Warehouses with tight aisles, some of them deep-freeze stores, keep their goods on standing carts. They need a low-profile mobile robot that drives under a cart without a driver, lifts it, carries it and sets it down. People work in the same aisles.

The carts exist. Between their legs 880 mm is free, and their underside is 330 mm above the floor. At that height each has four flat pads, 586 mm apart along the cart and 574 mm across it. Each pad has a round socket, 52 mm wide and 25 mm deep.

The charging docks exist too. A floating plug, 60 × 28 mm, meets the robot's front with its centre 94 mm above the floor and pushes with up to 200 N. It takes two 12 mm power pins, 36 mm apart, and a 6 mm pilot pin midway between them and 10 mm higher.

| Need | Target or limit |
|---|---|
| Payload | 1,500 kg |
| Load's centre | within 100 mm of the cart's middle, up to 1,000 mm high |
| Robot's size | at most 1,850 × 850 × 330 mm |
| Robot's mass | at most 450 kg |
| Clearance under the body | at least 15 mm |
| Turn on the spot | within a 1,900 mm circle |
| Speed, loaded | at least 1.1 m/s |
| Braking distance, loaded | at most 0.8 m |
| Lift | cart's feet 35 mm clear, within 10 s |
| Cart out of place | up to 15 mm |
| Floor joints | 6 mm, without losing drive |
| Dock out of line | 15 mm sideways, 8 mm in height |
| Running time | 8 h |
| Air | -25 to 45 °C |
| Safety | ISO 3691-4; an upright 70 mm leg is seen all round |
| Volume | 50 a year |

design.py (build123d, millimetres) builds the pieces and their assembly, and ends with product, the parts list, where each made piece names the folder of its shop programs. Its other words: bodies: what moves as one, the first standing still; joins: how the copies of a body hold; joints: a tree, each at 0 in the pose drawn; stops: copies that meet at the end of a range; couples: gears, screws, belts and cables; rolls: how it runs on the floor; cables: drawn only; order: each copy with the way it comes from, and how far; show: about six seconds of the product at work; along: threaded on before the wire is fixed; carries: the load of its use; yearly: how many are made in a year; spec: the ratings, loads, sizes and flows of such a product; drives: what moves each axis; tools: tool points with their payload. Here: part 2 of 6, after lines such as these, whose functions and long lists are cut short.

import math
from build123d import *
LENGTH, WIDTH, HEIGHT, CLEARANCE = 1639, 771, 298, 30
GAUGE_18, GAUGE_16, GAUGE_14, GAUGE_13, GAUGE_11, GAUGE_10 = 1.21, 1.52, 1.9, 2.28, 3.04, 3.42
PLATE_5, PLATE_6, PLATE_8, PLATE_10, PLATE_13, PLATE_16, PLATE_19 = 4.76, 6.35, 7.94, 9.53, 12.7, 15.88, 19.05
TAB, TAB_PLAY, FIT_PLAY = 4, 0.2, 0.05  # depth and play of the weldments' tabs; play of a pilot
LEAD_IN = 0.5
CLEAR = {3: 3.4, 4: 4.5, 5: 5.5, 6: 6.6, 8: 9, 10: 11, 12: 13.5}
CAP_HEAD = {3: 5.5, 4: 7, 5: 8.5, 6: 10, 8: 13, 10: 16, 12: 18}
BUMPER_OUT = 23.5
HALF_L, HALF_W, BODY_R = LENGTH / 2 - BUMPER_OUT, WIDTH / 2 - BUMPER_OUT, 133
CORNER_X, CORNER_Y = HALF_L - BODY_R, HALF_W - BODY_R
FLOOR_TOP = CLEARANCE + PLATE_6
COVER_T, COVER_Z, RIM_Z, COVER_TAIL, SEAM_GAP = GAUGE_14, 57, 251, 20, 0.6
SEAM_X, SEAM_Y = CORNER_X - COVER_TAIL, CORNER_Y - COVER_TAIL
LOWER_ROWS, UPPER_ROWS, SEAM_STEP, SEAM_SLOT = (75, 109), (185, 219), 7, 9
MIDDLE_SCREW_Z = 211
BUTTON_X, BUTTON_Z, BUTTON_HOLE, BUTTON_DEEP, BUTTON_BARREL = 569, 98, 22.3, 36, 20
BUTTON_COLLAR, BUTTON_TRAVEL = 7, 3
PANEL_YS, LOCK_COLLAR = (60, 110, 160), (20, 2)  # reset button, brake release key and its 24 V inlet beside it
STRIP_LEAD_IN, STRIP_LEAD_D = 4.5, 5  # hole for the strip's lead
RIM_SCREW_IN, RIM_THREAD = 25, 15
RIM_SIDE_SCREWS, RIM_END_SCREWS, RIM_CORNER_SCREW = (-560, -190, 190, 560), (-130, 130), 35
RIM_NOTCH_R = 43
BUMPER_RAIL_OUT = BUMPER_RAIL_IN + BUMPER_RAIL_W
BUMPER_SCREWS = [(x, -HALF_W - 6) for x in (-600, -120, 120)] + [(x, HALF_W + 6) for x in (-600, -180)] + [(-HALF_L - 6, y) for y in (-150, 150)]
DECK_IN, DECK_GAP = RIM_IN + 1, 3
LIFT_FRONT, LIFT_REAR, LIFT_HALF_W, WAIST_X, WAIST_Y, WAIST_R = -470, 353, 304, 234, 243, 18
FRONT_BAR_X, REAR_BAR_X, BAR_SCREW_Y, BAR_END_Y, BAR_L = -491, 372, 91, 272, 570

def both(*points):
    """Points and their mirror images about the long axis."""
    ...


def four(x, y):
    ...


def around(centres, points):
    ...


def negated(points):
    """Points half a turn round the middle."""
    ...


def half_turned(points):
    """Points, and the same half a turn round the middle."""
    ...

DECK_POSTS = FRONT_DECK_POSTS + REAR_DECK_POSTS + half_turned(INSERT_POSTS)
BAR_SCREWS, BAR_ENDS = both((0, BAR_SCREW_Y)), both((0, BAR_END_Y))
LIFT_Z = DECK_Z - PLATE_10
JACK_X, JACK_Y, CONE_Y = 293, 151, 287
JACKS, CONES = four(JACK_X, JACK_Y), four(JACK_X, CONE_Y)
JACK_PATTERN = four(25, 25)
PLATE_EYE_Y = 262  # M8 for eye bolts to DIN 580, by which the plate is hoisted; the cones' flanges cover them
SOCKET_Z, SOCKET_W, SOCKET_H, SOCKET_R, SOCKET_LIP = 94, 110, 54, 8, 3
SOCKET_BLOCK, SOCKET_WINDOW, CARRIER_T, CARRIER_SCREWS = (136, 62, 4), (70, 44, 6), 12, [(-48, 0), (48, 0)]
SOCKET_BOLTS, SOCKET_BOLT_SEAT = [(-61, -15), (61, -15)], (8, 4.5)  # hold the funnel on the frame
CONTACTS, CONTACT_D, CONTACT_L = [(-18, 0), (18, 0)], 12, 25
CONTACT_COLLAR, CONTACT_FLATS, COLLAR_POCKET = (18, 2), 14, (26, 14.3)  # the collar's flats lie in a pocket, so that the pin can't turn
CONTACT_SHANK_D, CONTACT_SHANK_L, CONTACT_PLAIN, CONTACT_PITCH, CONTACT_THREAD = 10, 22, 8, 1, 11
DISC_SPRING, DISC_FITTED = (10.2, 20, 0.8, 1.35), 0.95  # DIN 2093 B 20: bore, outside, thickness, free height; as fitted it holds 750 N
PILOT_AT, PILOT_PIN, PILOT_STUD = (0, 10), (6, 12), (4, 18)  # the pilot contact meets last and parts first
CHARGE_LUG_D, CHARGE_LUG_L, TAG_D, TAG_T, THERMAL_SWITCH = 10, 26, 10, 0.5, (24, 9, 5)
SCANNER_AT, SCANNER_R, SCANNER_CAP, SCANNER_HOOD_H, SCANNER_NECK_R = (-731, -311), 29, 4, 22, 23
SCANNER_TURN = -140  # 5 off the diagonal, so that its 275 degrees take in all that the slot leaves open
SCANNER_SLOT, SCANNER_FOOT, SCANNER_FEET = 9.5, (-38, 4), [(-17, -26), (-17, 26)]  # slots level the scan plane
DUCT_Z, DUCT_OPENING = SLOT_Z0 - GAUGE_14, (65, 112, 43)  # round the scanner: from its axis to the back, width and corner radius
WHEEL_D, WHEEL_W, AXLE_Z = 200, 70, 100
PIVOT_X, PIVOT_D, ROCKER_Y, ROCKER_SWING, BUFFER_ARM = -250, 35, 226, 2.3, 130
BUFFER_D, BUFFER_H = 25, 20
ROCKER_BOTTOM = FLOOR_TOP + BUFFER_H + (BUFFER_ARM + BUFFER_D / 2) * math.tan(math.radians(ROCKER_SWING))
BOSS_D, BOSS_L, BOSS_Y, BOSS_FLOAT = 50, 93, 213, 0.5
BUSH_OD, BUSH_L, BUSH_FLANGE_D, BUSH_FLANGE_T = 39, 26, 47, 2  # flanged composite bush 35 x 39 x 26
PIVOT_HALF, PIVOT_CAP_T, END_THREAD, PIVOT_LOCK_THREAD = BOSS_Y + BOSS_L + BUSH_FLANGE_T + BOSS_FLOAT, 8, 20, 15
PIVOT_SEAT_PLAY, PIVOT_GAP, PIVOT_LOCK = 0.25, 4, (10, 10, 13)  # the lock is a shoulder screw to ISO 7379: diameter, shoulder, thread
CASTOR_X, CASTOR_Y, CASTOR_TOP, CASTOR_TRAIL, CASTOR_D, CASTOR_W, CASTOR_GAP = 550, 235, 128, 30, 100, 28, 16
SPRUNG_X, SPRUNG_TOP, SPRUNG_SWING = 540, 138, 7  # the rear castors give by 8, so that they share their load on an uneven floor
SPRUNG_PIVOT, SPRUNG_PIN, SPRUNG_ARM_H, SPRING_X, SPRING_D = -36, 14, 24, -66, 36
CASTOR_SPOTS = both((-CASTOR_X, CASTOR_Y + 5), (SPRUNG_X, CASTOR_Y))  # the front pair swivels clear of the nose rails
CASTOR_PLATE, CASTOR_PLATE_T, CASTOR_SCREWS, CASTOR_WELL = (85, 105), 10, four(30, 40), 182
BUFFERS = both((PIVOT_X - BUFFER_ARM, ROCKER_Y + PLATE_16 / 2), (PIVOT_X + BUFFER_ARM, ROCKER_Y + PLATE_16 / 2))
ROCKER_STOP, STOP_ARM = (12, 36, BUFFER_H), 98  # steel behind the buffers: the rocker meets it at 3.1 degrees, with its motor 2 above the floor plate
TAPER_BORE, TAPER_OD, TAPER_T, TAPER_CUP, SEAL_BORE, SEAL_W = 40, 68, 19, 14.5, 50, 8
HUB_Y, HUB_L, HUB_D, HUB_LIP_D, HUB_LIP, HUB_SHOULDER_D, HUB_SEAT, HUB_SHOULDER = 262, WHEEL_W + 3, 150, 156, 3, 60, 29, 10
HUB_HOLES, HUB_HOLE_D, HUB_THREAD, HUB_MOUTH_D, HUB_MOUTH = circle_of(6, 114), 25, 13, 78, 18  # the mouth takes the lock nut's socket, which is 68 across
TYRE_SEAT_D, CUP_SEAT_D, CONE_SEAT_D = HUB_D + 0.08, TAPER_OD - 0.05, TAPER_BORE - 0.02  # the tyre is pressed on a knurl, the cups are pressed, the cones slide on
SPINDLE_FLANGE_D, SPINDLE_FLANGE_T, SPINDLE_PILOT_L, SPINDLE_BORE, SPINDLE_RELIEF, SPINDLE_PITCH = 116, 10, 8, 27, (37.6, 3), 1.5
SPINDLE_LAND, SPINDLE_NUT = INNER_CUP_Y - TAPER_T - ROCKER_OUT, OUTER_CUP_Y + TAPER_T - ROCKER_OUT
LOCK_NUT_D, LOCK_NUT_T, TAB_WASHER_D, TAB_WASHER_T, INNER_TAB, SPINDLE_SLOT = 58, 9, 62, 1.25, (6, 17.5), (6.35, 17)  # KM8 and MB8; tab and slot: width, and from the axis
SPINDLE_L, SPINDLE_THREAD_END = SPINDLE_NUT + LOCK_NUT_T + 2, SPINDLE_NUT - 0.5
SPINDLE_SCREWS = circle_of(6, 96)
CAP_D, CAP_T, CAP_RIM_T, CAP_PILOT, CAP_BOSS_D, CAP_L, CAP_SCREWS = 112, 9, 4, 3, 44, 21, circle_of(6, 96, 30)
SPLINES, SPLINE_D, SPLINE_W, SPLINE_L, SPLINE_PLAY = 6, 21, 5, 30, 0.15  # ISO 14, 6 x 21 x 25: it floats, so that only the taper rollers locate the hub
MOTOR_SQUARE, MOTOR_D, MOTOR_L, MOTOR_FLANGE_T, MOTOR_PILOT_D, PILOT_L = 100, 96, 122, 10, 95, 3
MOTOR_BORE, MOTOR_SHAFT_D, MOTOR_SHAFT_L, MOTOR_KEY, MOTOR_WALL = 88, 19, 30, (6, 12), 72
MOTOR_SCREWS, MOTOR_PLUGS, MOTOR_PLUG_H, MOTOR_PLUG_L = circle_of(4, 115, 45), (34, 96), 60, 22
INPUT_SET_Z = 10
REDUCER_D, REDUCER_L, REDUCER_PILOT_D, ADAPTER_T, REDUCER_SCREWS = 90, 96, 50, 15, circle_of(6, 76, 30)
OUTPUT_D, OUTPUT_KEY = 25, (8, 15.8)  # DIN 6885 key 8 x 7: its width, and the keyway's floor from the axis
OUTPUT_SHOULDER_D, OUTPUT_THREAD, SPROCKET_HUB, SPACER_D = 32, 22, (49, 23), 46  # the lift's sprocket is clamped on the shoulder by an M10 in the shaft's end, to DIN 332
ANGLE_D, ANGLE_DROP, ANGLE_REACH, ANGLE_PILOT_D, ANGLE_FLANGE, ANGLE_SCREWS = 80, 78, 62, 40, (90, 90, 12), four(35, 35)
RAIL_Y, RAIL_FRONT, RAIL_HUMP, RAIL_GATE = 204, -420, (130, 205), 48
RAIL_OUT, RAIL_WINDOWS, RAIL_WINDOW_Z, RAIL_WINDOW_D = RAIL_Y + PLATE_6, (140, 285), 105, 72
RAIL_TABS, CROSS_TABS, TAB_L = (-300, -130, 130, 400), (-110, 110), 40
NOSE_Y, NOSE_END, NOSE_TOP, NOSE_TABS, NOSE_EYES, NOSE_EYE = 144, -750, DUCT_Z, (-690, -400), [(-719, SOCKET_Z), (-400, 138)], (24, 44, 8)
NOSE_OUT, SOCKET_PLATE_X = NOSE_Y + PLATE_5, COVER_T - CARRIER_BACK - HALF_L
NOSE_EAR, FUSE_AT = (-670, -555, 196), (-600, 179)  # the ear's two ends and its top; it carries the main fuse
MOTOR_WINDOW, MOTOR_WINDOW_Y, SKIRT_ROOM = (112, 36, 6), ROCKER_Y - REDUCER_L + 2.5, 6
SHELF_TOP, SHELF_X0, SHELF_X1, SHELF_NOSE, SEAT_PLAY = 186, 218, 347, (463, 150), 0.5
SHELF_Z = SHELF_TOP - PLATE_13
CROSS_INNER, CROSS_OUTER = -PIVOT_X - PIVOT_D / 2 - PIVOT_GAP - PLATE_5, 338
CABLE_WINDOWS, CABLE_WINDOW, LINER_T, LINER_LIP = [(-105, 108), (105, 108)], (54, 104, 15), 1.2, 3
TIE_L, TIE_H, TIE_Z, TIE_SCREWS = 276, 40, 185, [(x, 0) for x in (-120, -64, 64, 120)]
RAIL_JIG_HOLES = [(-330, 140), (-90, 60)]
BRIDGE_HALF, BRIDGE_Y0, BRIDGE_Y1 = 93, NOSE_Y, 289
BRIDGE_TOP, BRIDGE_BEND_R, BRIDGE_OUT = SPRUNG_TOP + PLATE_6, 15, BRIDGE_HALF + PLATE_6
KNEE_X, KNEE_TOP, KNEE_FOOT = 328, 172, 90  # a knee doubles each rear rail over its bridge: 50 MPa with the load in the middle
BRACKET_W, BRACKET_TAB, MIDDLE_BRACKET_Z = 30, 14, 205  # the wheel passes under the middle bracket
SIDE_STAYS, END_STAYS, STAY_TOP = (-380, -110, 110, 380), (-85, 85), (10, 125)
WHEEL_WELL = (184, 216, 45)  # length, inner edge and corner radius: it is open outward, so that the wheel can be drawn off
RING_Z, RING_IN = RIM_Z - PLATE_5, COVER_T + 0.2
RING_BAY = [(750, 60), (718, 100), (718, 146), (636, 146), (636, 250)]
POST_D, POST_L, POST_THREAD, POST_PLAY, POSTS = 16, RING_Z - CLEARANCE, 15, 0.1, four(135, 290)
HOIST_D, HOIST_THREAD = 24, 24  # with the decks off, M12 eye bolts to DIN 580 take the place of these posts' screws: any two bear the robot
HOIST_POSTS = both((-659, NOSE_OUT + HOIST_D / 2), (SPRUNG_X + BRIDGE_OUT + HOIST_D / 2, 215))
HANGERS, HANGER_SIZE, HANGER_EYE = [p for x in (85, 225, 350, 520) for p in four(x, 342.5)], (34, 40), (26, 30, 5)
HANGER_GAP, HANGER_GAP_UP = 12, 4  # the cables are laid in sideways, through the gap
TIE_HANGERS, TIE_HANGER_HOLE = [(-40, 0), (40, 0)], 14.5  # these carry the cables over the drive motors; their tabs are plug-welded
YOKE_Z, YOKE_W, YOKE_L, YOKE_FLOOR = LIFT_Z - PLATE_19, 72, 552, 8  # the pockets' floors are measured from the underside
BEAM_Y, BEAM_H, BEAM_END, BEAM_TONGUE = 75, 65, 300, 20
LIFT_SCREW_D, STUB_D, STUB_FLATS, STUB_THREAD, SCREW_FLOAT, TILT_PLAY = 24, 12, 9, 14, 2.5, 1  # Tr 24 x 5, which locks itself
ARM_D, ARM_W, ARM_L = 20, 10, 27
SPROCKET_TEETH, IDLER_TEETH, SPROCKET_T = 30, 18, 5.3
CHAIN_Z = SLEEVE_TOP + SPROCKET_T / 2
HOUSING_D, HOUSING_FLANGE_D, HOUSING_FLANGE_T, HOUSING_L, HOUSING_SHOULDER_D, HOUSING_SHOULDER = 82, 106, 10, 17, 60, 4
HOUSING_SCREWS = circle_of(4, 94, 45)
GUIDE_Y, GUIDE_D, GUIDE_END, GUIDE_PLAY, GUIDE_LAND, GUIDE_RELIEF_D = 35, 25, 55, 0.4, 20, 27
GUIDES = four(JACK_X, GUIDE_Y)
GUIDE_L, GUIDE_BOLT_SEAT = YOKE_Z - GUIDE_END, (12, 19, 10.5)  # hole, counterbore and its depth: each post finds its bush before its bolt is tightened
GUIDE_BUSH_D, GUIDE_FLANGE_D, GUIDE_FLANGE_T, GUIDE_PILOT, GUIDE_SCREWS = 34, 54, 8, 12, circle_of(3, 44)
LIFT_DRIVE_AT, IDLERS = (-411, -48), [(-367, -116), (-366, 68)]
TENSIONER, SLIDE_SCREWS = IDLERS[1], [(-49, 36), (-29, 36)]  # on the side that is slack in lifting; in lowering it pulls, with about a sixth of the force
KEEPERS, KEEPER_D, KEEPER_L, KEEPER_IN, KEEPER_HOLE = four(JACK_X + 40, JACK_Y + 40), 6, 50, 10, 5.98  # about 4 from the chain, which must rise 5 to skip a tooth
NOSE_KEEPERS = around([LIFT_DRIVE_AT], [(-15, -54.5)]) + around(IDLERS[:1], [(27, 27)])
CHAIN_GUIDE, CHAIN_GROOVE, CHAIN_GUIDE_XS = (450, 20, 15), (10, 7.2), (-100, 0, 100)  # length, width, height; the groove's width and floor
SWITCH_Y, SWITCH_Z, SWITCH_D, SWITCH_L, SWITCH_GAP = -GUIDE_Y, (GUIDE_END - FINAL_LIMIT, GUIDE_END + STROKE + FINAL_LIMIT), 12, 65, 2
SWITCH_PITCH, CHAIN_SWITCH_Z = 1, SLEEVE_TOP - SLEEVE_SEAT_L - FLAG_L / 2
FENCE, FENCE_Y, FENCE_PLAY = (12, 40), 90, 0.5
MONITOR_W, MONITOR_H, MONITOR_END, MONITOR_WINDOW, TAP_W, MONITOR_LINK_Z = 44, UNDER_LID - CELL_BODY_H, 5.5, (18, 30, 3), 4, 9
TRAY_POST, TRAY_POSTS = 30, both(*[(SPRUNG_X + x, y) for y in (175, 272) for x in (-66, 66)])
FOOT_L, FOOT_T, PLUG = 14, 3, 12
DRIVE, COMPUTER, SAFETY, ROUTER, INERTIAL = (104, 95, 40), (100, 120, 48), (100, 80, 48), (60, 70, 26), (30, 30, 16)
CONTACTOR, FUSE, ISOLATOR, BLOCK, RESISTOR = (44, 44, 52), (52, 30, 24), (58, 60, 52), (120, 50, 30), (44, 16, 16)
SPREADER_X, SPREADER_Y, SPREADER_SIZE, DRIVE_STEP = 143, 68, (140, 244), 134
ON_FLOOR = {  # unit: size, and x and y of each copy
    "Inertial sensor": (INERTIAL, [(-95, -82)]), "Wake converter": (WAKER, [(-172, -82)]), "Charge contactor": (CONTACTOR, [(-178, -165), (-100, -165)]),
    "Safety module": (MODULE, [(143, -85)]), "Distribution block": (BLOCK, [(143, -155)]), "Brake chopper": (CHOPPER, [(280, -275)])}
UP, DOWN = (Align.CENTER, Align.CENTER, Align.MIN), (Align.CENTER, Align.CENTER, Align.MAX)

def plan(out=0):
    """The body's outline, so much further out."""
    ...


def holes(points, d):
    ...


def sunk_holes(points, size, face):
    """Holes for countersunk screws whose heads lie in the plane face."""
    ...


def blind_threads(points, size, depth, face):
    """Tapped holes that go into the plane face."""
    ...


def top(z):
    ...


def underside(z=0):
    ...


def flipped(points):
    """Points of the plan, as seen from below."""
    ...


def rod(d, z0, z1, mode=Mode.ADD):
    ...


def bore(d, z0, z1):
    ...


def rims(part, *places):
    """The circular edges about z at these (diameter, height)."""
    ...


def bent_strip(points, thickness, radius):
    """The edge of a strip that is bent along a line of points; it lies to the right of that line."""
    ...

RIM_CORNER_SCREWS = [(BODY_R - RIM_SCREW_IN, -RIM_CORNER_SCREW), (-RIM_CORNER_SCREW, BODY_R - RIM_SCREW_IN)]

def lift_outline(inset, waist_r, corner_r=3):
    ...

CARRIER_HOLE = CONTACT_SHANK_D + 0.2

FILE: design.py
def make_contact_carrier():  # a thermoset plate that holds and insulates the pins; the socket plate backs it
    with BuildPart() as carrier:
        with BuildSketch():
            RectangleRounded(*SOCKET_BLOCK)
        extrude(amount=CARRIER_T)
        with BuildSketch(top(CARRIER_T)):
            with Locations(*CONTACTS):
                SlotOverall(*COLLAR_POCKET, rotation=90)
        extrude(amount=-CONTACT_COLLAR[1], mode=Mode.SUBTRACT)
        holes(CONTACTS, CARRIER_HOLE)
        holes([PILOT_AT, *SOCKET_BOLTS], CLEAR[4])
        sunk_holes(CARRIER_SCREWS, 5, top(CARRIER_T))
    return carrier.part


def make_contact():  # a nut and a disc spring draw its collar into the carrier; the lug is screwed to its end, metal on metal
    with BuildPart() as contact:
        with BuildSketch():
            Circle(CONTACT_COLLAR[0] / 2)
            Rectangle(CONTACT_FLATS, CONTACT_COLLAR[0], mode=Mode.INTERSECT)
        extrude(amount=CONTACT_COLLAR[1])
        rod(CONTACT_D, 0, CONTACT_L)
        rod(CONTACT_SHANK_D, -CONTACT_SHANK_L, 0)  # M10 x 1
        chamfer(rims(contact, (CONTACT_D, CONTACT_L)), 2)
        chamfer(rims(contact, (CONTACT_SHANK_D, -CONTACT_SHANK_L)), LEAD_IN)
        blind_threads([(0, 0)], 5, CONTACT_THREAD, underside(-CONTACT_SHANK_L))
    return contact.part


def make_disc_spring():  # at its free height
    inside, outside, thickness, height = DISC_SPRING
    with BuildPart() as spring:
        with BuildSketch(Plane.XZ):
            Polygon((outside / 2, 0), (outside / 2, thickness), (inside / 2, height), (inside / 2, height - thickness), align=None)
        revolve(axis=Axis.Z)
    return spring.part


def make_thermal_switch():  # its tag lies under a contact's screw
    length, width, height = THERMAL_SWITCH
    with BuildPart() as switch:
        with BuildSketch():
            Circle(TAG_D / 2)
            Rectangle(length, TAP_W, align=(Align.MIN, Align.CENTER))
        extrude(amount=TAG_T)
        with Locations((length, 0)):
            Box(length - TAG_D, width, height, align=(Align.MAX, Align.CENTER, Align.MIN))
        Hole(CLEAR[5] / 2)
    return switch.part


def make_pilot_contact():
    with BuildPart() as pilot:
        rod(PILOT_PIN[0], 0, PILOT_PIN[1])
        fillet(rims(pilot, PILOT_PIN), 2)
        rod(PILOT_STUD[0], -PILOT_STUD[1], 0)
    return pilot.part


def make_charge_lug():
    with BuildPart() as lug:
        with BuildSketch():
            Circle(6)
            Rectangle(12, 8, align=(Align.MIN, Align.CENTER))
        extrude(amount=GAUGE_16)
        with Locations((8, 0, CHARGE_LUG_D / 2 + 0.2)):
            Cylinder(CHARGE_LUG_D / 2, CHARGE_LUG_L - 8, rotation=(0, 90, 0), align=UP)
        Hole(CLEAR[5] / 2)
    return lug.part


def make_button_body():  # for a 22.3 panel hole to IEC 60947-5-1
    with BuildPart() as body:
        rod(28, 0, BUTTON_COLLAR)
        fillet(rims(body, (28, BUTTON_COLLAR)), 1.2)
        rod(22, -12, 0)
        rod(BUTTON_BARREL, -BUTTON_DEEP, -12)  # contacts
        bore(18.1, -BUTTON_TRAVEL, BUTTON_COLLAR)
    return body.part


def make_button_head():
    with BuildPart() as head:
        with Locations((0, 0, BUTTON_COLLAR + BUTTON_TRAVEL)):
            Cone(17, 20, BUMPER_OUT - BUTTON_COLLAR - BUTTON_TRAVEL, align=UP)
        fillet(head.edges().sort_by(Axis.Z)[-1], 3)
        rod(18, 0, BUTTON_COLLAR + BUTTON_TRAVEL)
    return head.part


def make_reset_button():
    with BuildPart() as button:
        add(make_button_body())
        rod(18.1, -BUTTON_TRAVEL, BUTTON_COLLAR - 1)
    return button.part


def make_release_switch():
    with BuildPart() as switch:
        add(make_button_body())
        bore(LOCK_COLLAR[0] + 2 * FIT_PLAY, -FIT_PLAY, LOCK_COLLAR[1] + FIT_PLAY)
    return switch.part


def make_release_lock():
    with BuildPart() as lock:
        rod(18, 0.1 - BUTTON_TRAVEL, BUTTON_COLLAR + 1)
        rod(LOCK_COLLAR[0], 0, LOCK_COLLAR[1])
        with Locations((0, 0, 1)):
            Box(2, 8, BUTTON_COLLAR, align=UP, mode=Mode.SUBTRACT)
    return lock.part


def make_service_inlet():
    with BuildPart() as inlet:
        add(make_button_body())
        with PolarLocations(4, 2):
            rod(2, -BUTTON_TRAVEL, BUTTON_COLLAR - 3)  # pins
    return inlet.part


def make_button_nut():
    with BuildPart() as nut:
        rod(29, -COVER_T - 6, -COVER_T)
        with PolarLocations(29 / 2, 12):
            Hole(1.5)
        Hole(22 / 2)
    return nut.part


# Welded frame. Upright plates lie flat, with y as the height above the floor
SCANNER_FLOOR_SCREWS = half_turned(around([SCANNER_AT], [tuple(Vector(*p).rotate(Axis.Z, SCANNER_TURN))[:2] for p in SCANNER_FEET]))
DRIVE_SPOTS = [(0, -DRIVE_STEP / 2), (0, DRIVE_STEP / 2)]
SPREADERS = [(-SPREADER_X, SPREADER_Y), (SPREADER_X, SPREADER_Y)]
BRACKET_SPOTS = [(x, y, 0) for x, y in four(SEAM_X, HALF_W - COVER_T - PLATE_5 / 2)] + [(x, y, 90) for x, y in four(HALF_L - COVER_T - PLATE_5 / 2, SEAM_Y)]
STAY_IN = RING_IN + BRACKET_W / 2
STAY_SPOTS = [(x, y, 90) for x, y in half_turned([(x, HALF_W - STAY_IN) for x in SIDE_STAYS])] + [(x, y, 0) for x, y in half_turned([(HALF_L - STAY_IN, y) for y in END_STAYS])]
RIM_SCREWS = (both(*[(x, HALF_W - RIM_SCREW_IN) for x in RIM_SIDE_SCREWS]) + half_turned([(HALF_L - RIM_SCREW_IN, y) for y in RIM_END_SCREWS])
              + [p for x, y in RIM_CORNER_SCREWS for p in four(CORNER_X + x, CORNER_Y + y)])
RING_THREADS = DECK_POSTS + around([(FRONT_BAR_X, 0), (REAR_BAR_X, 0)], BAR_ENDS)


def feet(size):
    """Where an electric unit's screws stand."""
    length, width, _ = size
    return four(length / 2 + FOOT_L / 2, width / 2 - 10 if width > 80 or size == ISOLATOR else 0)


DRIVE_SCREWS = around(SPREADERS, around(DRIVE_SPOTS, feet(DRIVE)))
FOOT_SCREWS = [p for size, spots in ON_FLOOR.values() for p in around(spots, feet(size))]


def tab_slots(spots, length, thickness):
    with Locations(*[Pos(x, y) * Rot(0, 0, turn) for x, y, turn in spots]):
        Rectangle(length + TAB_PLAY, thickness + TAB_PLAY, mode=Mode.SUBTRACT)


def tabs(xs, length, z, depth=TAB):
    with Locations(*[(x, z) for x in xs]):
        Rectangle(length, 2 * depth)


def make_floor():
    well_l, well_y, well_r = WHEEL_WELL
    with BuildPart() as floor:
        with BuildSketch():
            add(plan(BUMPER_RAIL_OUT))
            with Locations(*CASTOR_SPOTS):
                Circle(CASTOR_WELL / 2, mode=Mode.SUBTRACT)
            with Locations(*both((0, WIDTH / 2))):
                RectangleRounded(well_l, WIDTH - 2 * well_y, well_r, mode=Mode.SUBTRACT)
            with Locations(*both((0, MOTOR_WINDOW_Y))):  # the motors' flanges swing into these
                RectangleRounded(*MOTOR_WINDOW, mode=Mode.SUBTRACT)
            tab_slots([(x, y, 0) for x, y in both(*[(x, NOSE_Y + PLATE_5 / 2) for x in NOSE_TABS])], TAB_L, PLATE_5)
            tab_slots([(SOCKET_PLATE_X + PLATE_6 / 2, y, 90) for y in CROSS_TABS], TAB_L, PLATE_6)
            tab_slots([(x, y, 0) for x, y in both(*[(x, RAIL_Y + PLATE_6 / 2) for x in RAIL_TABS])], TAB_L, PLATE_6)
            tab_slots([(x, y, 90) for x, y in half_turned([(x + PLATE_5 / 2, y) for x in (CROSS_INNER, CROSS_OUTER) for y in CROSS_TABS])], TAB_L, PLATE_5)
            tab_slots(BRACKET_SPOTS + STAY_SPOTS, BRACKET_TAB, PLATE_5)
        extrude(amount=PLATE_6)
        holes(BUFFERS, 6)
        holes(DRIVE_SCREWS + FOOT_SCREWS, 4)
        holes(SCANNER_FLOOR_SCREWS, 5)
        holes(POSTS, POST_D + POST_PLAY)  # the posts stand through these on the welding table
        holes(HOIST_POSTS, HOIST_D + POST_PLAY)
        sunk_holes(flipped(half_turned(BUMPER_SCREWS)), 4, underside())
    return floor.part


def rail(side, far_end, windows):
    """A rail from the gate that the drive drops into, toward the front (-1) or the rear (1). A tie bridges the gate."""
    hump_x, hump_z = RAIL_HUMP
    with BuildPart() as plate:
        with BuildSketch():
            edge = [(RAIL_GATE, FLOOR_TOP), *far_end, (SHELF_X1, SHELF_Z), (hump_x + 30, SHELF_Z), (hump_x, hump_z), (RAIL_GATE, hump_z)]
            Polygon(*[(side * x, z) for x, z in edge][::side], align=None)
            tabs([x for x in RAIL_TABS if side * x > 0], TAB_L, FLOOR_TOP)
            tabs([side * JACK_X], TAB_L, SHELF_Z)  # places the shelf, and so sets the chain's length
        extrude(amount=PLATE_6)
        holes([(side * x, RAIL_WINDOW_Z) for x in windows], RAIL_WINDOW_D)
        holes([(x, TIE_Z) for x, _ in TIE_SCREWS if side * x > 0], CLEAR[10])
    return plate.part


def make_front_rail():
    with BuildPart() as plate:
        add(rail(-1, [(-RAIL_FRONT, FLOOR_TOP), (-RAIL_FRONT, 70)], RAIL_WINDOWS[:1]))
        holes([(PIVOT_X, AXLE_Z)], PIVOT_D + PIVOT_SEAT_PLAY)
        holes(RAIL_JIG_HOLES, CLEAR[8])
    return plate.part


LEG_X, KNEE_END = SPRUNG_X - BRIDGE_OUT, SPRUNG_X + BRIDGE_HALF - BRIDGE_BEND_R
UNDER_SKIRT = SHELF_Z - SKIRT_ROOM
OVER_BRIDGE = [(KNEE_END, BRIDGE_TOP), (KNEE_END, BRIDGE_TOP + 10), (SPRUNG_X, KNEE_TOP), (LEG_X - 30, KNEE_TOP), (LEG_X - 70, UNDER_SKIRT)]


def bridge_outline():
    with BuildSketch(mode=Mode.PRIVATE) as outline:
        with Locations((SPRUNG_X, 0)):
            RectangleRounded(2 * BRIDGE_OUT, 2 * BRIDGE_TOP, BRIDGE_BEND_R + PLATE_6)
    return outline.sketch


def make_rear_rail():
    with BuildPart() as plate:
        add(rail(1, [(LEG_X, FLOOR_TOP), *OVER_BRIDGE, (SHELF_X1, UNDER_SKIRT)], RAIL_WINDOWS))
        extrude(bridge_outline(), amount=PLATE_6, mode=Mode.SUBTRACT)
    return plate.part


def make_rail_knee():
    with BuildPart() as knee:
        with BuildSketch():
            Polygon((LEG_X - 15, KNEE_FOOT), (LEG_X, KNEE_FOOT), *OVER_BRIDGE, (KNEE_X, UNDER_SKIRT), (KNEE_X, UNDER_SKIRT - 15), align=None)
            add(bridge_outline(), mode=Mode.SUBTRACT)
        extrude(amount=PLATE_16)
    return knee.part


def make_nose_rail():
    """Runs from the front shelf past the battery, and under the scan slot to the socket: with a person on the front deck, it bears about 15 MPa."""
    root, step, (ear_front, ear_rear, ear_top) = -CROSS_OUTER - PLATE_5, -SHELF_NOSE[0], NOSE_EAR
    with BuildPart() as plate:
        with BuildSketch():
            Polygon((NOSE_END, FLOOR_TOP), (root, FLOOR_TOP), (root, SHELF_Z), (step, SHELF_Z), (step, UNDER_SKIRT), (ear_rear, UNDER_SKIRT),
                    (ear_rear, ear_top), (ear_front, ear_top), (ear_front, NOSE_TOP), (NOSE_END, NOSE_TOP), align=None)
            tabs(NOSE_TABS, TAB_L, FLOOR_TOP)
            with Locations(*NOSE_EYES):
                RectangleRounded(*NOSE_EYE, mode=Mode.SUBTRACT)
        extrude(amount=PLATE_5)
        holes(FUSE_THREADS, 4)
    return plate.part


FUSE_THREADS = around([FUSE_AT], feet(FUSE))
SOCKET_THREADS, CARRIER_THREADS = around([(0, SOCKET_Z)], SOCKET_BOLTS), around([(0, SOCKET_Z)], CARRIER_SCREWS)


def make_socket_plate():  # takes the docking push into the nose rails
    with BuildPart() as plate:
        with BuildSketch():
            with Locations((0, FLOOR_TOP)):
                Rectangle(2 * NOSE_Y, NOSE_TOP - FLOOR_TOP, align=(Align.CENTER, Align.MIN))
            tabs(CROSS_TABS, TAB_L, FLOOR_TOP)
            with Locations((0, SOCKET_Z)):
                RectangleRounded(*SOCKET_WINDOW, mode=Mode.SUBTRACT)
        extrude(amount=PLATE_6)
        holes(SOCKET_THREADS, 4)
        holes(CARRIER_THREADS, 5)
    return plate.part


def make_battery_fence():
    with BuildPart() as fence:
        Box(*FENCE, PLATE_8, align=UP)
    return fence.part


def make_rocker_stop():
    with BuildPart() as stop:
        Box(*ROCKER_STOP, align=UP)
    return stop.part


TIE_EDGE, TIE_THREADS, TIE_THREAD = Plane((0, TIE_H / 2, PLATE_8 / 2), x_dir=(1, 0, 0), z_dir=(0, 1, 0)), [(x, 0) for x in CHAIN_GUIDE_XS], 12


def make_rail_tie():
    """Bridges a front and a rear rail over the drive motor: at full load it takes 1.4 kN of shear off the floor plate, at about 45 MPa."""
    with BuildPart() as tie:
        with BuildSketch():
            RectangleRounded(TIE_L, TIE_H, 6)
        extrude(amount=PLATE_8)
        holes(TIE_SCREWS, CLEAR[10])
        holes(TIE_HANGERS, TIE_HANGER_HOLE)
        blind_threads(TIE_THREADS, 4, TIE_THREAD, TIE_EDGE)
    return tie.part


def make_cross_member():
    with BuildPart() as member:
        with BuildSketch():
            with Locations((0, FLOOR_TOP)):
                Rectangle(2 * RAIL_Y, SHELF_Z - FLOOR_TOP, align=(Align.CENTER, Align.MIN))
            tabs(CROSS_TABS, TAB_L, FLOOR_TOP)
            with Locations(*CABLE_WINDOWS):
                RectangleRounded(*CABLE_WINDOW, mode=Mode.SUBTRACT)
        extrude(amount=PLATE_5)
        holes([(0, AXLE_Z)], CLEAR[PIVOT_LOCK[0]])
        holes([(SWITCH_Y, z) for z in SWITCH_Z] + [(JACK_Y, CHAIN_SWITCH_Z)], SWITCH_D + 0.5)
    return member.part


SHELF_JACKS, SHELF_GUIDES, SHELF_KEEPERS = [[(x, y) for x, y in points if x > 0] for points in (JACKS, GUIDES, KEEPERS)]
GEARMOTOR_SCREWS, TENSIONER_SCREWS = around([LIFT_DRIVE_AT], ANGLE_SCREWS), around([TENSIONER], SLIDE_SCREWS)
NOSE_THREADS = negated(IDLERS[:1] + TENSIONER_SCREWS)


def shelf(nose):
    """Carries two lift nuts and two guide bushes. The nose carries the lift's gearmotor, which is drawn out forward through its slot."""
    with BuildPart() as plate:
        with BuildSketch():
            with Locations((SHELF_X0, 0)):
                Rectangle(SHELF_X1 - SHELF_X0, 2 * RAIL_OUT, align=(Align.MIN, Align.CENTER))
                if nose:
                    RectangleRounded(SHELF_NOSE[0] - SHELF_X0, 2 * SHELF_NOSE[1], 5, align=(Align.MIN, Align.CENTER))
            with Locations(*both((JACK_X, RAIL_OUT))):  # for the rails' tabs
                Rectangle(TAB_L + TAB_PLAY, 2 * PLATE_6 + TAB_PLAY, mode=Mode.SUBTRACT)
            if nose:
                with Locations(*around(negated([LIFT_DRIVE_AT]), [(50, 0)])):
                    SlotCenterToCenter(100, ANGLE_PILOT_D + 0.4, mode=Mode.SUBTRACT)
        extrude(amount=PLATE_13)
        holes(SHELF_JACKS, HOUSING_D)
        holes(SHELF_GUIDES, GUIDE_BUSH_D)
        holes(around(SHELF_JACKS, HOUSING_SCREWS), 6)
        holes(around(SHELF_GUIDES, GUIDE_SCREWS), 5)
        holes(SHELF_KEEPERS, KEEPER_HOLE)
        if nose:
            holes(negated(GEARMOTOR_SCREWS), CLEAR[8])
            holes(NOSE_THREADS, 8)
            holes(negated(NOSE_KEEPERS), KEEPER_HOLE)
    return plate.part


def make_front_shelf():
    return shelf(nose=True)


def make_rear_shelf():
    return shelf(nose=False)


BRIDGE_POSTS = [(x - SPRUNG_X, y - CASTOR_Y) for x, y in TRAY_POSTS if y > 0]
BRIDGE_LINE = [(BRIDGE_HALF, FLOOR_TOP), (BRIDGE_HALF, SPRUNG_TOP), (-BRIDGE_HALF, SPRUNG_TOP), (-BRIDGE_HALF, FLOOR_TOP)]

def make_castor_bridge():
    with BuildPart() as bridge:
        edge = bent_strip(BRIDGE_LINE, PLATE_6, BRIDGE_BEND_R)
        extrude(Plane.XZ.offset(CASTOR_Y - BRIDGE_Y0) * edge, amount=BRIDGE_Y1 - BRIDGE_Y0, dir=(0, 1, 0))
        holes(CASTOR_SCREWS, CLEAR[8])
        holes(BRIDGE_POSTS, 6)
    return bridge.part


LOWER_THREADS = [(side * SEAM_STEP, z) for side in (-1, 1) for z in LOWER_ROWS]
UPPER_THREADS = [(side * SEAM_STEP, z) for side in (-1, 1) for z in UPPER_ROWS]


def make_lower_bracket():
    with BuildPart() as bracket:
        with BuildSketch():
            with Locations((0, FLOOR_TOP)):
                Rectangle(BRACKET_W, DUCT_Z - FLOOR_TOP, align=(Align.CENTER, Align.MIN))
            tabs([0], BRACKET_TAB, FLOOR_TOP)
        extrude(amount=PLATE_5)
        holes(LOWER_THREADS, 4)
    return bracket.part


def make_cover_stay():  # stands edgeways behind a cover, and takes a push on it
    with BuildPart() as stay:
        with BuildSketch():
            Polygon((0, FLOOR_TOP), (BRACKET_W, FLOOR_TOP), STAY_TOP, (0, STAY_TOP[1]), align=None)
            tabs([BRACKET_W / 2], BRACKET_TAB, FLOOR_TOP)
        extrude(amount=PLATE_5)
    return stay.part


def hanging_bracket(end_z, threads):
    with BuildPart() as bracket:
        with BuildSketch():
            with Locations((0, RING_Z)):
                Rectangle(BRACKET_W, RING_Z - end_z, align=(Align.CENTER, Align.MAX))
            tabs([0], BRACKET_TAB, RING_Z)
        extrude(amount=PLATE_5)
        holes(threads, 4)
    return bracket.part


def make_upper_bracket():
    return hanging_bracket(UPPER_ROWS[0] - 12, UPPER_THREADS)


def make_middle_bracket():
    return hanging_bracket(MIDDLE_BRACKET_Z, [(0, MIDDLE_SCREW_Z)])


def make_top_frame():
    with BuildPart() as frame:
        with BuildSketch():
            add(plan(-RING_IN))
            add(lift_outline(-DECK_GAP, WAIST_R - DECK_GAP), mode=Mode.SUBTRACT)
            with Locations(*CONES):
                Circle(RIM_NOTCH_R, mode=Mode.SUBTRACT)
            side = RING_BAY + [(-x, y) for x, y in RING_BAY[::-1]]
            with BuildSketch(mode=Mode.SUBTRACT):  # over the batteries and the tray
                Polygon(*side, *flipped(side)[::-1], align=None)
                Rectangle(2 * WAIST_X + 2 * DECK_GAP, WIDTH, mode=Mode.SUBTRACT)
            tab_slots(BRACKET_SPOTS + [(x, y, 0) for x, y in both((0, BRACKET_SPOTS[0][1]))], BRACKET_TAB, PLATE_5)
            tab_slots([(x, y, 90) for x, y in HANGERS], BRACKET_TAB, GAUGE_10)
            with Locations((HALF_L, 0)):  # for the light strip's lead
                SlotCenterToCenter(2 * STRIP_LEAD_IN, STRIP_LEAD_D + 3, mode=Mode.SUBTRACT)
        extrude(amount=PLATE_5)
        holes(RING_THREADS, 4)
        holes(POSTS, CLEAR[6])
        holes(HOIST_POSTS, CLEAR[12])
        holes(RIM_SCREWS, CLEAR[6])  # wide for their M5: the rim shrinks in the cold
    return frame.part


def make_post():
    with BuildPart() as post:
        rod(POST_D, 0, POST_L)
        blind_threads([(0, 0)], 6, POST_THREAD, top(POST_L))
    return post.part


def make_hoist_post():
    with BuildPart() as post:
        rod(HOIST_D, 0, POST_L)
        blind_threads([(0, 0)], 12, HOIST_THREAD, top(POST_L))
    return post.part


def make_cable_hanger():  # an open hook
    with BuildPart() as hanger:
        with BuildSketch():
            RectangleRounded(*HANGER_SIZE, 2, align=(Align.CENTER, Align.MAX))
            tabs([0], BRACKET_TAB, 0)
            with Locations((0, -HANGER_SIZE[1] / 2)):
                RectangleRounded(*HANGER_EYE, mode=Mode.SUBTRACT)
                with Locations((0, HANGER_GAP_UP)):
                    Rectangle(HANGER_SIZE[0], HANGER_GAP, align=(Align.MIN, Align.CENTER), mode=Mode.SUBTRACT)
        extrude(amount=GAUGE_10)
    return hanger.part


def make_liner(opening, thickness):
    """A rubber angle round the edge of an opening that cables pass."""
    def grown(by):
        return RectangleRounded(opening[0] + 2 * by, opening[1] + 2 * by, opening[2] + by)

    with BuildPart() as liner:
        with BuildSketch():
            grown(0)
        extrude(amount=thickness)
        with BuildSketch(top(-LINER_T)):
            grown(LINER_LIP)
        extrude(amount=LINER_T)
        with BuildSketch():
            grown(-LINER_T)
        extrude(amount=2 * thickness, both=True, mode=Mode.SUBTRACT)
    return liner.part


def make_hanger_liner():
    with BuildPart() as liner:
        add(make_liner(HANGER_EYE, GAUGE_10))
        with Locations((0, HANGER_GAP_UP)):
            Box(HANGER_SIZE[0], HANGER_GAP, 4 * GAUGE_10, align=(Align.MIN, Align.CENTER, Align.CENTER), mode=Mode.SUBTRACT)
    return liner.part


def make_rail_liner():
    with BuildPart() as liner:
        rod(RAIL_WINDOW_D, 0, PLATE_6)
        rod(RAIL_WINDOW_D + 2 * LINER_LIP, -LINER_T, 0)
        Hole(RAIL_WINDOW_D / 2 - LINER_T)
    return liner.part


# Rockers and castors
WHEEL_ARM, CASTOR_ARM = -PIVOT_X, -CASTOR_X - PIVOT_X
PAD_SIZE = (CASTOR_PLATE[0] + 8, CASTOR_PLATE[1] + 8)
PAD_TAIL, PAD_TAIL_W, PAD_SLOT_Y = 80, 32, ROCKER_Y + PLATE_16 / 2 - CASTOR_SPOTS[1][1]  # the pad runs on past the arm's step, and is welded to both its sides
NECK_TOP, NECK_BOTTOM = 72, 12  # about 40 MPa with the full load


def make_rocker_arm():  # about its pivot
    bottom, pad_top, pad_end = ROCKER_BOTTOM - AXLE_Z, CASTOR_TOP + PLATE_13 - AXLE_Z, CASTOR_ARM + PAD_SIZE[0] / 2
    with BuildPart() as arm:
        with BuildSketch():
            Polygon((-150, bottom), (WHEEL_ARM, bottom), (WHEEL_ARM, 32), (0, 46), (-220, 60), (pad_end, NECK_TOP), (CASTOR_ARM - 36, pad_top + 10), (CASTOR_ARM - 36, pad_top),
                    (pad_end, pad_top), (pad_end, NECK_BOTTOM), align=None)
            with Locations((WHEEL_ARM, 0)):
                Circle(SPINDLE_FLANGE_D / 2 + 2)
        extrude(amount=PLATE_16)
        holes([(0, 0)], BOSS_D + TAB_PLAY)
        holes([(WHEEL_ARM, 0)], REDUCER_PILOT_D)
        holes(around([(WHEEL_ARM, 0)], REDUCER_SCREWS), CLEAR[6])
        holes(around([(WHEEL_ARM, 0)], SPINDLE_SCREWS), 8)
    return arm.part


def make_rocker_boss():
    with BuildPart() as boss:
        rod(BOSS_D, 0, BOSS_L)
        Hole(BUSH_OD / 2)
        chamfer(boss.edges().filter_by(GeomType.CIRCLE), LEAD_IN)
    return boss.part


def make_castor_pad():  # as it lies on the right; on the left it is turned over
    x, y = PAD_SIZE[0] / 2, PAD_SIZE[1] / 2
    with BuildPart() as pad:
        with BuildSketch():
            Polygon((-x, -y), (x, -y), (PAD_TAIL, PAD_SLOT_Y - PAD_TAIL_W / 2), (PAD_TAIL, PAD_SLOT_Y + PAD_TAIL_W / 2), (x, y), (-x, y), align=None)
            with Locations((x, PAD_SLOT_Y)):
                Rectangle(PAD_TAIL, PLATE_16 + TAB_PLAY, align=(Align.MIN, Align.CENTER), mode=Mode.SUBTRACT)
        extrude(amount=PLATE_13)
        holes(CASTOR_SCREWS, CLEAR[8])
    return pad.part


def make_pivot_bush():
    with BuildPart() as bush:
        rod(BUSH_FLANGE_D, 0, BUSH_FLANGE_T)
        rod(BUSH_OD, BUSH_FLANGE_T - BUSH_L, 0)
        Hole(PIVOT_D / 2 + FIT_PLAY / 2)
        chamfer(rims(bush, (BUSH_OD, BUSH_FLANGE_T - BUSH_L), *[(PIVOT_D + FIT_PLAY, z) for z in (BUSH_FLANGE_T, BUSH_FLANGE_T - BUSH_L)]), LEAD_IN)
    return bush.part


def make_pivot_axle():
    with BuildPart() as axle:
        rod(PIVOT_D, -PIVOT_HALF, PIVOT_HALF)
        chamfer(axle.edges().filter_by(GeomType.CIRCLE), LEAD_IN)
        blind_threads([(0, 0)], 8, END_THREAD, top(PIVOT_HALF))
        blind_threads([(0, 0)], 8, END_THREAD, underside(-PIVOT_HALF))
        blind_threads([(0, 0)], 8, PIVOT_LOCK_THREAD, Plane.YZ.offset(PIVOT_D / 2))
    return axle.part


def make_pivot_cap():
    with BuildPart() as cap:
        rod(BUSH_FLANGE_D, 0, PIVOT_CAP_T)
        chamfer(rims(cap, (BUSH_FLANGE_D, PIVOT_CAP_T)), 1)
        Hole(CLEAR[8] / 2)
    return cap.part


def make_axle_lock():  # its shoulder seats on the axle, and stands free in the cross member
    d, shoulder, length = PIVOT_LOCK
    with BuildPart() as screw:
        rod(8, -length, 0)
        rod(d, 0, shoulder)
        rod(CAP_HEAD[d], shoulder, shoulder + 7)
        with BuildSketch(top(shoulder + 7)):
            RegularPolygon(2.5, 6, major_radius=False)
        extrude(amount=-4, mode=Mode.SUBTRACT)
    return screw.part


def make_buffer():
    with BuildPart() as buffer:
        rod(BUFFER_D, 0, BUFFER_H)
        rod(6, -6, 0)
    return buffer.part


def make_castor_plate():
    seat = CASTOR_TOP - CASTOR_PLATE_T
    with BuildPart() as plate:
        with BuildSketch(top(seat)):
            RectangleRounded(*CASTOR_PLATE, 8)
        extrude(amount=CASTOR_PLATE_T)
        rod(78, seat - 5, seat)  # thrust race
        holes(CASTOR_SCREWS, CLEAR[8])
        Hole(20.05 / 2)
        bore(34, seat + 3, CASTOR_TOP)
    return plate.part


def castor_crown(height):
    """The head of a fork, with its king pin."""
    crown = height - CASTOR_PLATE_T - 5
    rod(80, crown - 10, crown)
    rod(20, crown, crown + 8.1)
    rod(32, crown + 8.1, crown + 13)


def make_castor_fork():
    shoulder = CASTOR_TOP - CASTOR_PLATE_T - 14
    with BuildPart() as fork:
        with BuildSketch(Plane.XZ):
            with Locations((CASTOR_TRAIL, CASTOR_D / 2)):
                Circle(22)
            Polygon((CASTOR_TRAIL - 19, CASTOR_D / 2 - 11), (CASTOR_TRAIL + 22, CASTOR_D / 2), (38, shoulder), (-38, shoulder), align=None)
            with Locations((CASTOR_TRAIL, CASTOR_D / 2)):
                Circle(20.05 / 2, mode=Mode.SUBTRACT)
        extrude(amount=CASTOR_GAP / 2 - 0.2, both=True)
        castor_crown(CASTOR_TOP)
    return fork.part


def make_sprung_fork():  # the can holds preloaded disc springs, which draw the arm's tail up against it
    pivot, half, shoulder = Vector(SPRUNG_PIVOT, CASTOR_D / 2), SPRUNG_ARM_H / 2, SPRUNG_TOP - CASTOR_PLATE_T - 14
    stop = [tuple(pivot + Vector(x, half).rotate(Axis.Z, SPRUNG_SWING))[:2] for x in (half + 2, 3 * half)]
    with BuildPart() as fork:
        with BuildSketch(Plane.XZ.offset(CASTOR_GAP / 2), Plane.XZ.offset(-CASTOR_GAP)):  # cheeks
            with Locations(pivot):
                Circle(half)
                Rectangle(2 * half, shoulder - 3 - pivot.Y, align=(Align.CENTER, Align.MIN))
        extrude(amount=CASTOR_GAP / 2)
        with BuildSketch(Plane.XZ):  # web, down to the arm's upper stop
            Polygon(*stop, (38, shoulder), (-38, shoulder), (SPRING_X, shoulder - 8), (SPRING_X, pivot.Y + 2 * half), align=None)
        extrude(amount=CASTOR_GAP / 2 - 0.2, both=True)
        with Locations((SPRING_X, 0)):
            rod(SPRING_D, pivot.Y + half, shoulder - 3)
            with Locations((0, 0, shoulder - 3)):
                Box(SPRUNG_PIVOT + half - SPRING_X, 2 * CASTOR_GAP, 2 * half, align=(Align.MIN, Align.CENTER, Align.MAX))
        with Locations((SPRUNG_PIVOT, 0, pivot.Y)):
            Cylinder(SPRUNG_PIN / 2, 2 * CASTOR_GAP, rotation=(90, 0, 0))
        castor_crown(SPRUNG_TOP)
    return fork.part


def make_sprung_arm():  # about its pivot
    axle, tail = (CASTOR_TRAIL - SPRUNG_PIVOT, 0), (SPRING_X - SPRING_D / 2 + 2 - SPRUNG_PIVOT, 0)
    with BuildPart() as arm:
        with BuildSketch():
            with Locations(tail):
                Rectangle(axle[0] - tail[0], SPRUNG_ARM_H, align=(Align.MIN, Align.CENTER))
            with Locations(axle):
                Circle(18)
        extrude(amount=CASTOR_GAP / 2 - 0.2, both=True)
        holes([(0, 0)], SPRUNG_PIN + FIT_PLAY)
        holes([axle], 20 + FIT_PLAY)
    return arm.part


def make_castor_wheels():
    with BuildPart() as wheels:
        with Locations((0, 0, -(CASTOR_GAP + CASTOR_W) / 2), (0, 0, (CASTOR_GAP + CASTOR_W) / 2)):
            Cylinder(CASTOR_D / 2, CASTOR_W)
        fillet(wheels.edges().filter_by(GeomType.CIRCLE), 3)
        with Locations((0, 0, -CASTOR_GAP / 2 - CASTOR_W), (0, 0, CASTOR_GAP / 2 + CASTOR_W)):
            Cylinder(36, 8, mode=Mode.SUBTRACT)
        Cylinder(10, CASTOR_GAP + 2 * CASTOR_W - 2)
    return wheels.part


# Wheel ends: z runs outward along the axle
def keyway(width, floor, z0, z1, mode=Mode.SUBTRACT):
    with Locations((0, 0, z0)):
        Box(floor, width, z1 - z0, align=(Align.MIN, Align.CENTER, Align.MIN), mode=mode)


def make_spindle():
    relief_d, relief_w = SPINDLE_RELIEF
    with BuildPart() as spindle:
        rod(REDUCER_PILOT_D - FIT_PLAY, -SPINDLE_PILOT_L, 0)
        rod(SPINDLE_FLANGE_D, 0, SPINDLE_FLANGE_T)
        rod(SEAL_BORE, SPINDLE_FLANGE_T, SPINDLE_LAND)
        rod(CONE_SEAT_D, SPINDLE_LAND, SPINDLE_THREAD_END - relief_w)
        rod(relief_d, SPINDLE_LAND, SPINDLE_NUT)
        rod(TAPER_BORE, SPINDLE_THREAD_END, SPINDLE_L)  # M40 x 1.5
        chamfer(rims(spindle, (TAPER_BORE, SPINDLE_L), (SEAL_BORE, SPINDLE_LAND), (REDUCER_PILOT_D - FIT_PLAY, -SPINDLE_PILOT_L)), 1)
        Hole(SPINDLE_BORE / 2)
        holes(SPINDLE_SCREWS, CLEAR[8])
        holes(REDUCER_SCREWS, CLEAR[6])
        with BuildSketch(Plane.YZ.offset(SPINDLE_SLOT[1])):  # for the washer's tab
            with Locations((0, SPINDLE_L)):
                SlotCenterToCenter(2 * (SPINDLE_L - SPINDLE_NUT), SPINDLE_SLOT[0], rotation=90)
        extrude(amount=TAPER_BORE, mode=Mode.SUBTRACT)
    return spindle.part


def make_hub():
    with BuildPart() as hub:
        rod(HUB_LIP_D, 0, HUB_LIP)
        rod(TYRE_SEAT_D, HUB_LIP, HUB_L)
        bore(CUP_SEAT_D, 0, HUB_SEAT)
        bore(CUP_SEAT_D, HUB_SEAT + HUB_SHOULDER, HUB_L)
        bore(HUB_MOUTH_D, HUB_L - HUB_MOUTH, HUB_L)
        Hole(HUB_SHOULDER_D / 2)
        chamfer(rims(hub, (TYRE_SEAT_D, HUB_L), (CUP_SEAT_D, 0), (CUP_SEAT_D, HUB_L - HUB_MOUTH), (HUB_MOUTH_D, HUB_L)), 1)
        holes(HUB_HOLES, HUB_HOLE_D)
        blind_threads(CAP_SCREWS, 6, HUB_THREAD, top(HUB_L))
    return hub.part


def spline_teeth(play=0):
    """The teeth of the drive shaft, so much larger, as bars from its axis."""
    with BuildSketch(mode=Mode.PRIVATE) as teeth:
        with PolarLocations(0, SPLINES):
            Rectangle(OUTPUT_D / 2 + play, SPLINE_W + play, align=(Align.MIN, Align.CENTER))
    return teeth.sketch


CAP_BORE = SPLINE_D + 2 * SPLINE_PLAY


def make_drive_cap():  # its rim holds the tyre's band against the hub's lip; its spline is greased
    with BuildPart() as cap:
        rod(HUB_LIP_D, 0, CAP_RIM_T)
        rod(HUB_MOUTH_D - FIT_PLAY, -CAP_PILOT, 0)
        rod(CAP_D, 0, CAP_T)
        rod(CAP_BOSS_D, CAP_T, CAP_L)
        Hole(CAP_BORE / 2)
        chamfer(rims(cap, (HUB_MOUTH_D - FIT_PLAY, -CAP_PILOT), (CAP_BOSS_D, CAP_L), (CAP_D, CAP_T), (CAP_BORE, -CAP_PILOT)), LEAD_IN)
        extrude(spline_teeth(SPLINE_PLAY), amount=CAP_L, both=True, mode=Mode.SUBTRACT)
        holes(CAP_SCREWS, CLEAR[6])
    return cap.part


def make_tyre():
    with BuildPart() as tyre:
        rod(WHEEL_D, 0, WHEEL_W)
        fillet(tyre.edges().filter_by(GeomType.CIRCLE), 5)
        Hole(HUB_D / 2 + 6)
    return tyre.part


def ring(inside, outside, z0, z1):
    with BuildPart() as piece:
        rod(outside, z0, z1)
        bore(inside, z0, z1)
    return piece.part


def make_tyre_band():
    return ring(HUB_D, HUB_D + 12, 0, WHEEL_W)


def make_taper_cup():  # its back on z = 0
    with BuildPart() as cup:
        rod(TAPER_OD, 0, TAPER_CUP)
        Cone(28.2, 31.8, TAPER_CUP, align=UP, mode=Mode.SUBTRACT)
    return cup.part


def make_taper_cone():  # with its rollers and cage
    with BuildPart() as cone:
        rod(50, 0, TAPER_T)
        with Locations((0, 0, 1.45)):
            Cone(28.54, 31.78, TAPER_CUP - 1.45, align=UP)
        rod(55, TAPER_CUP, TAPER_T)
        Hole(TAPER_BORE / 2)
    return cone.part


def make_hub_seal():
    with BuildPart() as seal:
        add(ring(SEAL_BORE, TAPER_OD, 0, SEAL_W))
        add(ring(SEAL_BORE + 5, TAPER_OD - 4, 2, SEAL_W), mode=Mode.SUBTRACT)
    return seal.part


def make_lock_nut():
    with BuildPart() as nut:
        add(ring(TAPER_BORE, LOCK_NUT_D, 0, LOCK_NUT_T))
        with PolarLocations(LOCK_NUT_D / 2, 4):
            Box(5, 6, LOCK_NUT_T, align=UP, mode=Mode.SUBTRACT)
    return nut.part


def make_tab_washer():  # as it is put on, before a tooth is bent into the nut
    with BuildPart() as washer:
        with BuildSketch():
            Circle(SEAL_BORE / 2)
            with PolarLocations(0, 13):
                Rectangle(TAB_WASHER_D / 2, 5.5, align=(Align.MIN, Align.CENTER))
            Circle(TAPER_BORE / 2, mode=Mode.SUBTRACT)
            with Locations((INNER_TAB[1], 0)):
                Rectangle(4, INNER_TAB[0], align=(Align.MIN, Align.CENTER))
        extrude(amount=TAB_WASHER_T)
    return washer.part


# Servo motor: its flange on z = 0, its shaft along +z
def make_motor_housing():
    with BuildPart() as housing:
        with BuildSketch():
            RectangleRounded(MOTOR_SQUARE, MOTOR_SQUARE, 6)
        extrude(amount=-MOTOR_FLANGE_T)
        rod(MOTOR_D, -MOTOR_L, 0)
        rod(MOTOR_PILOT_D, 0, PILOT_L)
        with Locations(*[(0, MOTOR_PLUG_H, -z) for z in MOTOR_PLUGS]):  # angled sockets for power and encoder
            Box(20, 28, 20, align=(Align.CENTER, Align.CENTER, Align.CENTER))
            Cylinder(9, MOTOR_PLUG_L, rotation=(0, 90, 0), align=UP)
        bore(MOTOR_BORE, 6 - MOTOR_WALL, -MOTOR_FLANGE_T)
        bore(MOTOR_BORE, 2 - MOTOR_L, -MOTOR_WALL)
        bore(MOTOR_SHAFT_D + FIT_PLAY, -MOTOR_WALL, PILOT_L)
        holes(MOTOR_SCREWS, CLEAR[8])
    return housing.part


def make_motor_stator():
    with BuildPart() as stator:
        add(ring(54, MOTOR_BORE, -56, -20))
        add(ring(58, 80, -64, -12))  # end windings
    return stator.part


def make_motor_rotor():
    with BuildPart() as rotor:
        rod(MOTOR_SHAFT_D, -MOTOR_WALL, MOTOR_SHAFT_L)
        rod(53, -56, -20)  # magnets
        rod(28, 6.1 - MOTOR_WALL, -MOTOR_FLANGE_T - 0.1)
        rod(60, -MOTOR_WALL - 6, -MOTOR_WALL - 0.2)  # brake disc
        rod(14, 4 - MOTOR_L, -MOTOR_WALL)
        keyway(*MOTOR_KEY, 6, MOTOR_SHAFT_L - 2, Mode.ADD)
    return rotor.part


def make_motor_brake():
    return ring(24, MOTOR_BORE, -106, -MOTOR_WALL - 6.2)


def make_motor_encoder():
    return ring(14.2, 48, -119, -106)


# Reducers: the mounting face on z = 0, the output along +z
def motor_seat(face):
    """The adapter for the motor, whose shaft runs along the plane's z."""
    with Locations(face.location):
        Box(MOTOR_SQUARE, MOTOR_SQUARE, ADAPTER_T, align=UP)
        Cylinder(MOTOR_PILOT_D / 2, PILOT_L + 0.5, align=UP, mode=Mode.SUBTRACT)
        Cylinder(18.05, 40, align=UP, mode=Mode.SUBTRACT)
        with Locations(*MOTOR_SCREWS):
            Cylinder(4, ADAPTER_T, align=UP, mode=Mode.SUBTRACT)
        with Locations((0, 0, INPUT_SET_Z)):  # way to the hub's set screw
            Cylinder(3, MOTOR_SQUARE / 2, rotation=(-90, 0, 0), align=UP, mode=Mode.SUBTRACT)


def make_reducer_housing():
    with BuildPart() as housing:
        rod(REDUCER_D, -REDUCER_L, 0)
        rod(REDUCER_PILOT_D - FIT_PLAY, 0, PILOT_L)
        chamfer(rims(housing, (REDUCER_PILOT_D - FIT_PLAY, PILOT_L)), LEAD_IN)
        motor_seat(top(-REDUCER_L))
        bore(64, -60, -16)
        bore(OUTPUT_D + FIT_PLAY, -16, PILOT_L)
        blind_threads(REDUCER_SCREWS, 6, 11, top(0))
    return housing.part


def make_reducer_output():
    end = HUB_Y + HUB_L + CAP_L - ROCKER_Y
    with BuildPart() as output:
        rod(OUTPUT_D, -16.1, end)
        chamfer(rims(output, (OUTPUT_D, end)), 1)
        with BuildSketch(top(end)):  # gaps between the teeth
            Circle(OUTPUT_D / 2 + 1)
            Circle(SPLINE_D / 2, mode=Mode.SUBTRACT)
            add(spline_teeth(), mode=Mode.SUBTRACT)
        extrude(amount=-SPLINE_L, mode=Mode.SUBTRACT)
        rod(60, -28, -16.1)  # planet carrier
        with PolarLocations(20, 3):
            rod(22, -44, -28)
    return output.part


def input_hub(pinion_d, pinion_end):
    """A reducer's keyed hub with its pinion, in the motor's coordinates."""
    with BuildPart() as hub:
        rod(36, 4, 34)
        rod(pinion_d, 34, pinion_end)
        bore(MOTOR_SHAFT_D, 4, MOTOR_SHAFT_L + 1)
        keyway(MOTOR_KEY[0], MOTOR_KEY[1] + 0.3, 4, MOTOR_SHAFT_L)
        with Locations((0, 0, INPUT_SET_Z)):
            Cylinder(5 / 2, 18, rotation=(-90, 0, 0), align=UP, mode=Mode.SUBTRACT)
    return hub.part


def make_reducer_input():
    return input_hub(17.6, 67)


def make_angle_input():
    return input_hub(22, 51)


def make_angle_housing():
    with BuildPart() as housing:
        Box(*ANGLE_FLANGE, align=DOWN)
        rod(ANGLE_PILOT_D, 0, PLATE_10)
        rod(ANGLE_D, -ANGLE_DROP, 0)
        with Locations((0, 5, -ANGLE_DROP)):
            Box(84, 2 * (ANGLE_REACH - ADAPTER_T) - 10, 84)
        motor_seat(Plane.XZ.offset(-ANGLE_REACH).shift_origin((0, ANGLE_REACH, -ANGLE_DROP)))
        bore(60, -ANGLE_DROP - 27, -14)
        bore(OUTPUT_D + FIT_PLAY, -14, PLATE_10)
        with Locations(*ANGLE_SCREWS):
            Cylinder(4, ANGLE_FLANGE[2] + 4, align=DOWN, mode=Mode.SUBTRACT)
    return housing.part


SPROCKET_TOP, SPACER_Z = CHAIN_Z + SPROCKET_T / 2, CHAIN_Z - SPROCKET_HUB[1] - PLATE_10
OUTPUT_END = SPROCKET_TOP - 0.5 - SHELF_Z  # short of the sprocket's face, so that the end washer clamps


def make_angle_output():
    with BuildPart() as output:
        rod(OUTPUT_D, 12 - ANGLE_DROP, OUTPUT_END)
        rod(OUTPUT_SHOULDER_D, PLATE_10 + 0.5, SPACER_Z - SHELF_Z)
        rod(56, -30, -14.1)  # planet carrier
        rod(56, 12 - ANGLE_DROP, 22 - ANGLE_DROP)  # bevel wheel
        keyway(OUTPUT_KEY[0], OUTPUT_KEY[1] - 0.3, OUTPUT_END - 24, OUTPUT_END, Mode.ADD)
        blind_threads([(0, 0)], 10, OUTPUT_THREAD, top(OUTPUT_END))
    return output.part


def make_sprocket_spacer():  # its notch passes the key
    with BuildPart() as spacer:
        add(ring(OUTPUT_D + 0.3, SPACER_D, 0, PLATE_10))
        keyway(OUTPUT_KEY[0] + 0.5, OUTPUT_KEY[1], 0, PLATE_10)
    return spacer.part


# Lift. Yokes and beams are one welded frame, which rests on the screws by spherical washers. The screws stand still; their nuts turn
YOKE_JACKS, YOKE_GUIDES, YOKE_EYES = both((0, JACK_Y)), both((0, GUIDE_Y)), both((0, PLATE_EYE_Y))


def arm_outline(play=0):
    """A torque arm that points along +y, so much wider."""
    with BuildSketch(mode=Mode.PRIVATE) as outline:
        Circle((ARM_D + play) / 2)
        with Locations((0, ARM_L / 2)):
            SlotCenterToCenter(ARM_L, ARM_W + play, rotation=90)
    return outline.sketch


def make_yoke():
    bolt_hole, bolt_seat, seat_depth = GUIDE_BOLT_SEAT
    with BuildPart() as yoke:
        with BuildSketch():
            half = [(YOKE_W / 2, JACK_Y + YOKE_W / 2 + 4), (YOKE_W / 4, YOKE_L / 2), (-YOKE_W / 4, YOKE_L / 2), (-YOKE_W / 2, JACK_Y + YOKE_W / 2 + 4)]
            Polygon(*half_turned(half), align=None)
        extrude(amount=PLATE_19)
        with BuildSketch(top(PLATE_19)):
            with PolarLocations(0, 2):
                add(Pos(0, JACK_Y) * arm_outline(SCREW_FLOAT))
        extrude(amount=YOKE_FLOOR - PLATE_19, mode=Mode.SUBTRACT)
        holes(YOKE_JACKS, STUB_D + SCREW_FLOAT)
        holes(around(YOKE_JACKS, JACK_PATTERN), 6)
        holes(YOKE_EYES, CLEAR[10])  # room for the tips of the plate's eye bolts
        with Locations(*[(x, y, PLATE_19) for x, y in YOKE_GUIDES]):
            CounterBoreHole(bolt_hole / 2, bolt_seat / 2, seat_depth)
    return yoke.part


def make_lift_beam():
    """Lies under the plate from yoke to yoke, with a tongue under each: 160 MPa with the whole load in the middle."""
    inside = JACK_X - YOKE_W / 2
    half = [(inside - 25, LIFT_Z - BEAM_H), (BEAM_END, YOKE_Z - BEAM_TONGUE), (BEAM_END, YOKE_Z), (inside, YOKE_Z), (inside, LIFT_Z)]
    with BuildPart() as beam:
        with BuildSketch():
            Polygon(*half, *[(-x, z) for x, z in half[::-1]], align=None)
        extrude(amount=PLATE_10)
    return beam.part
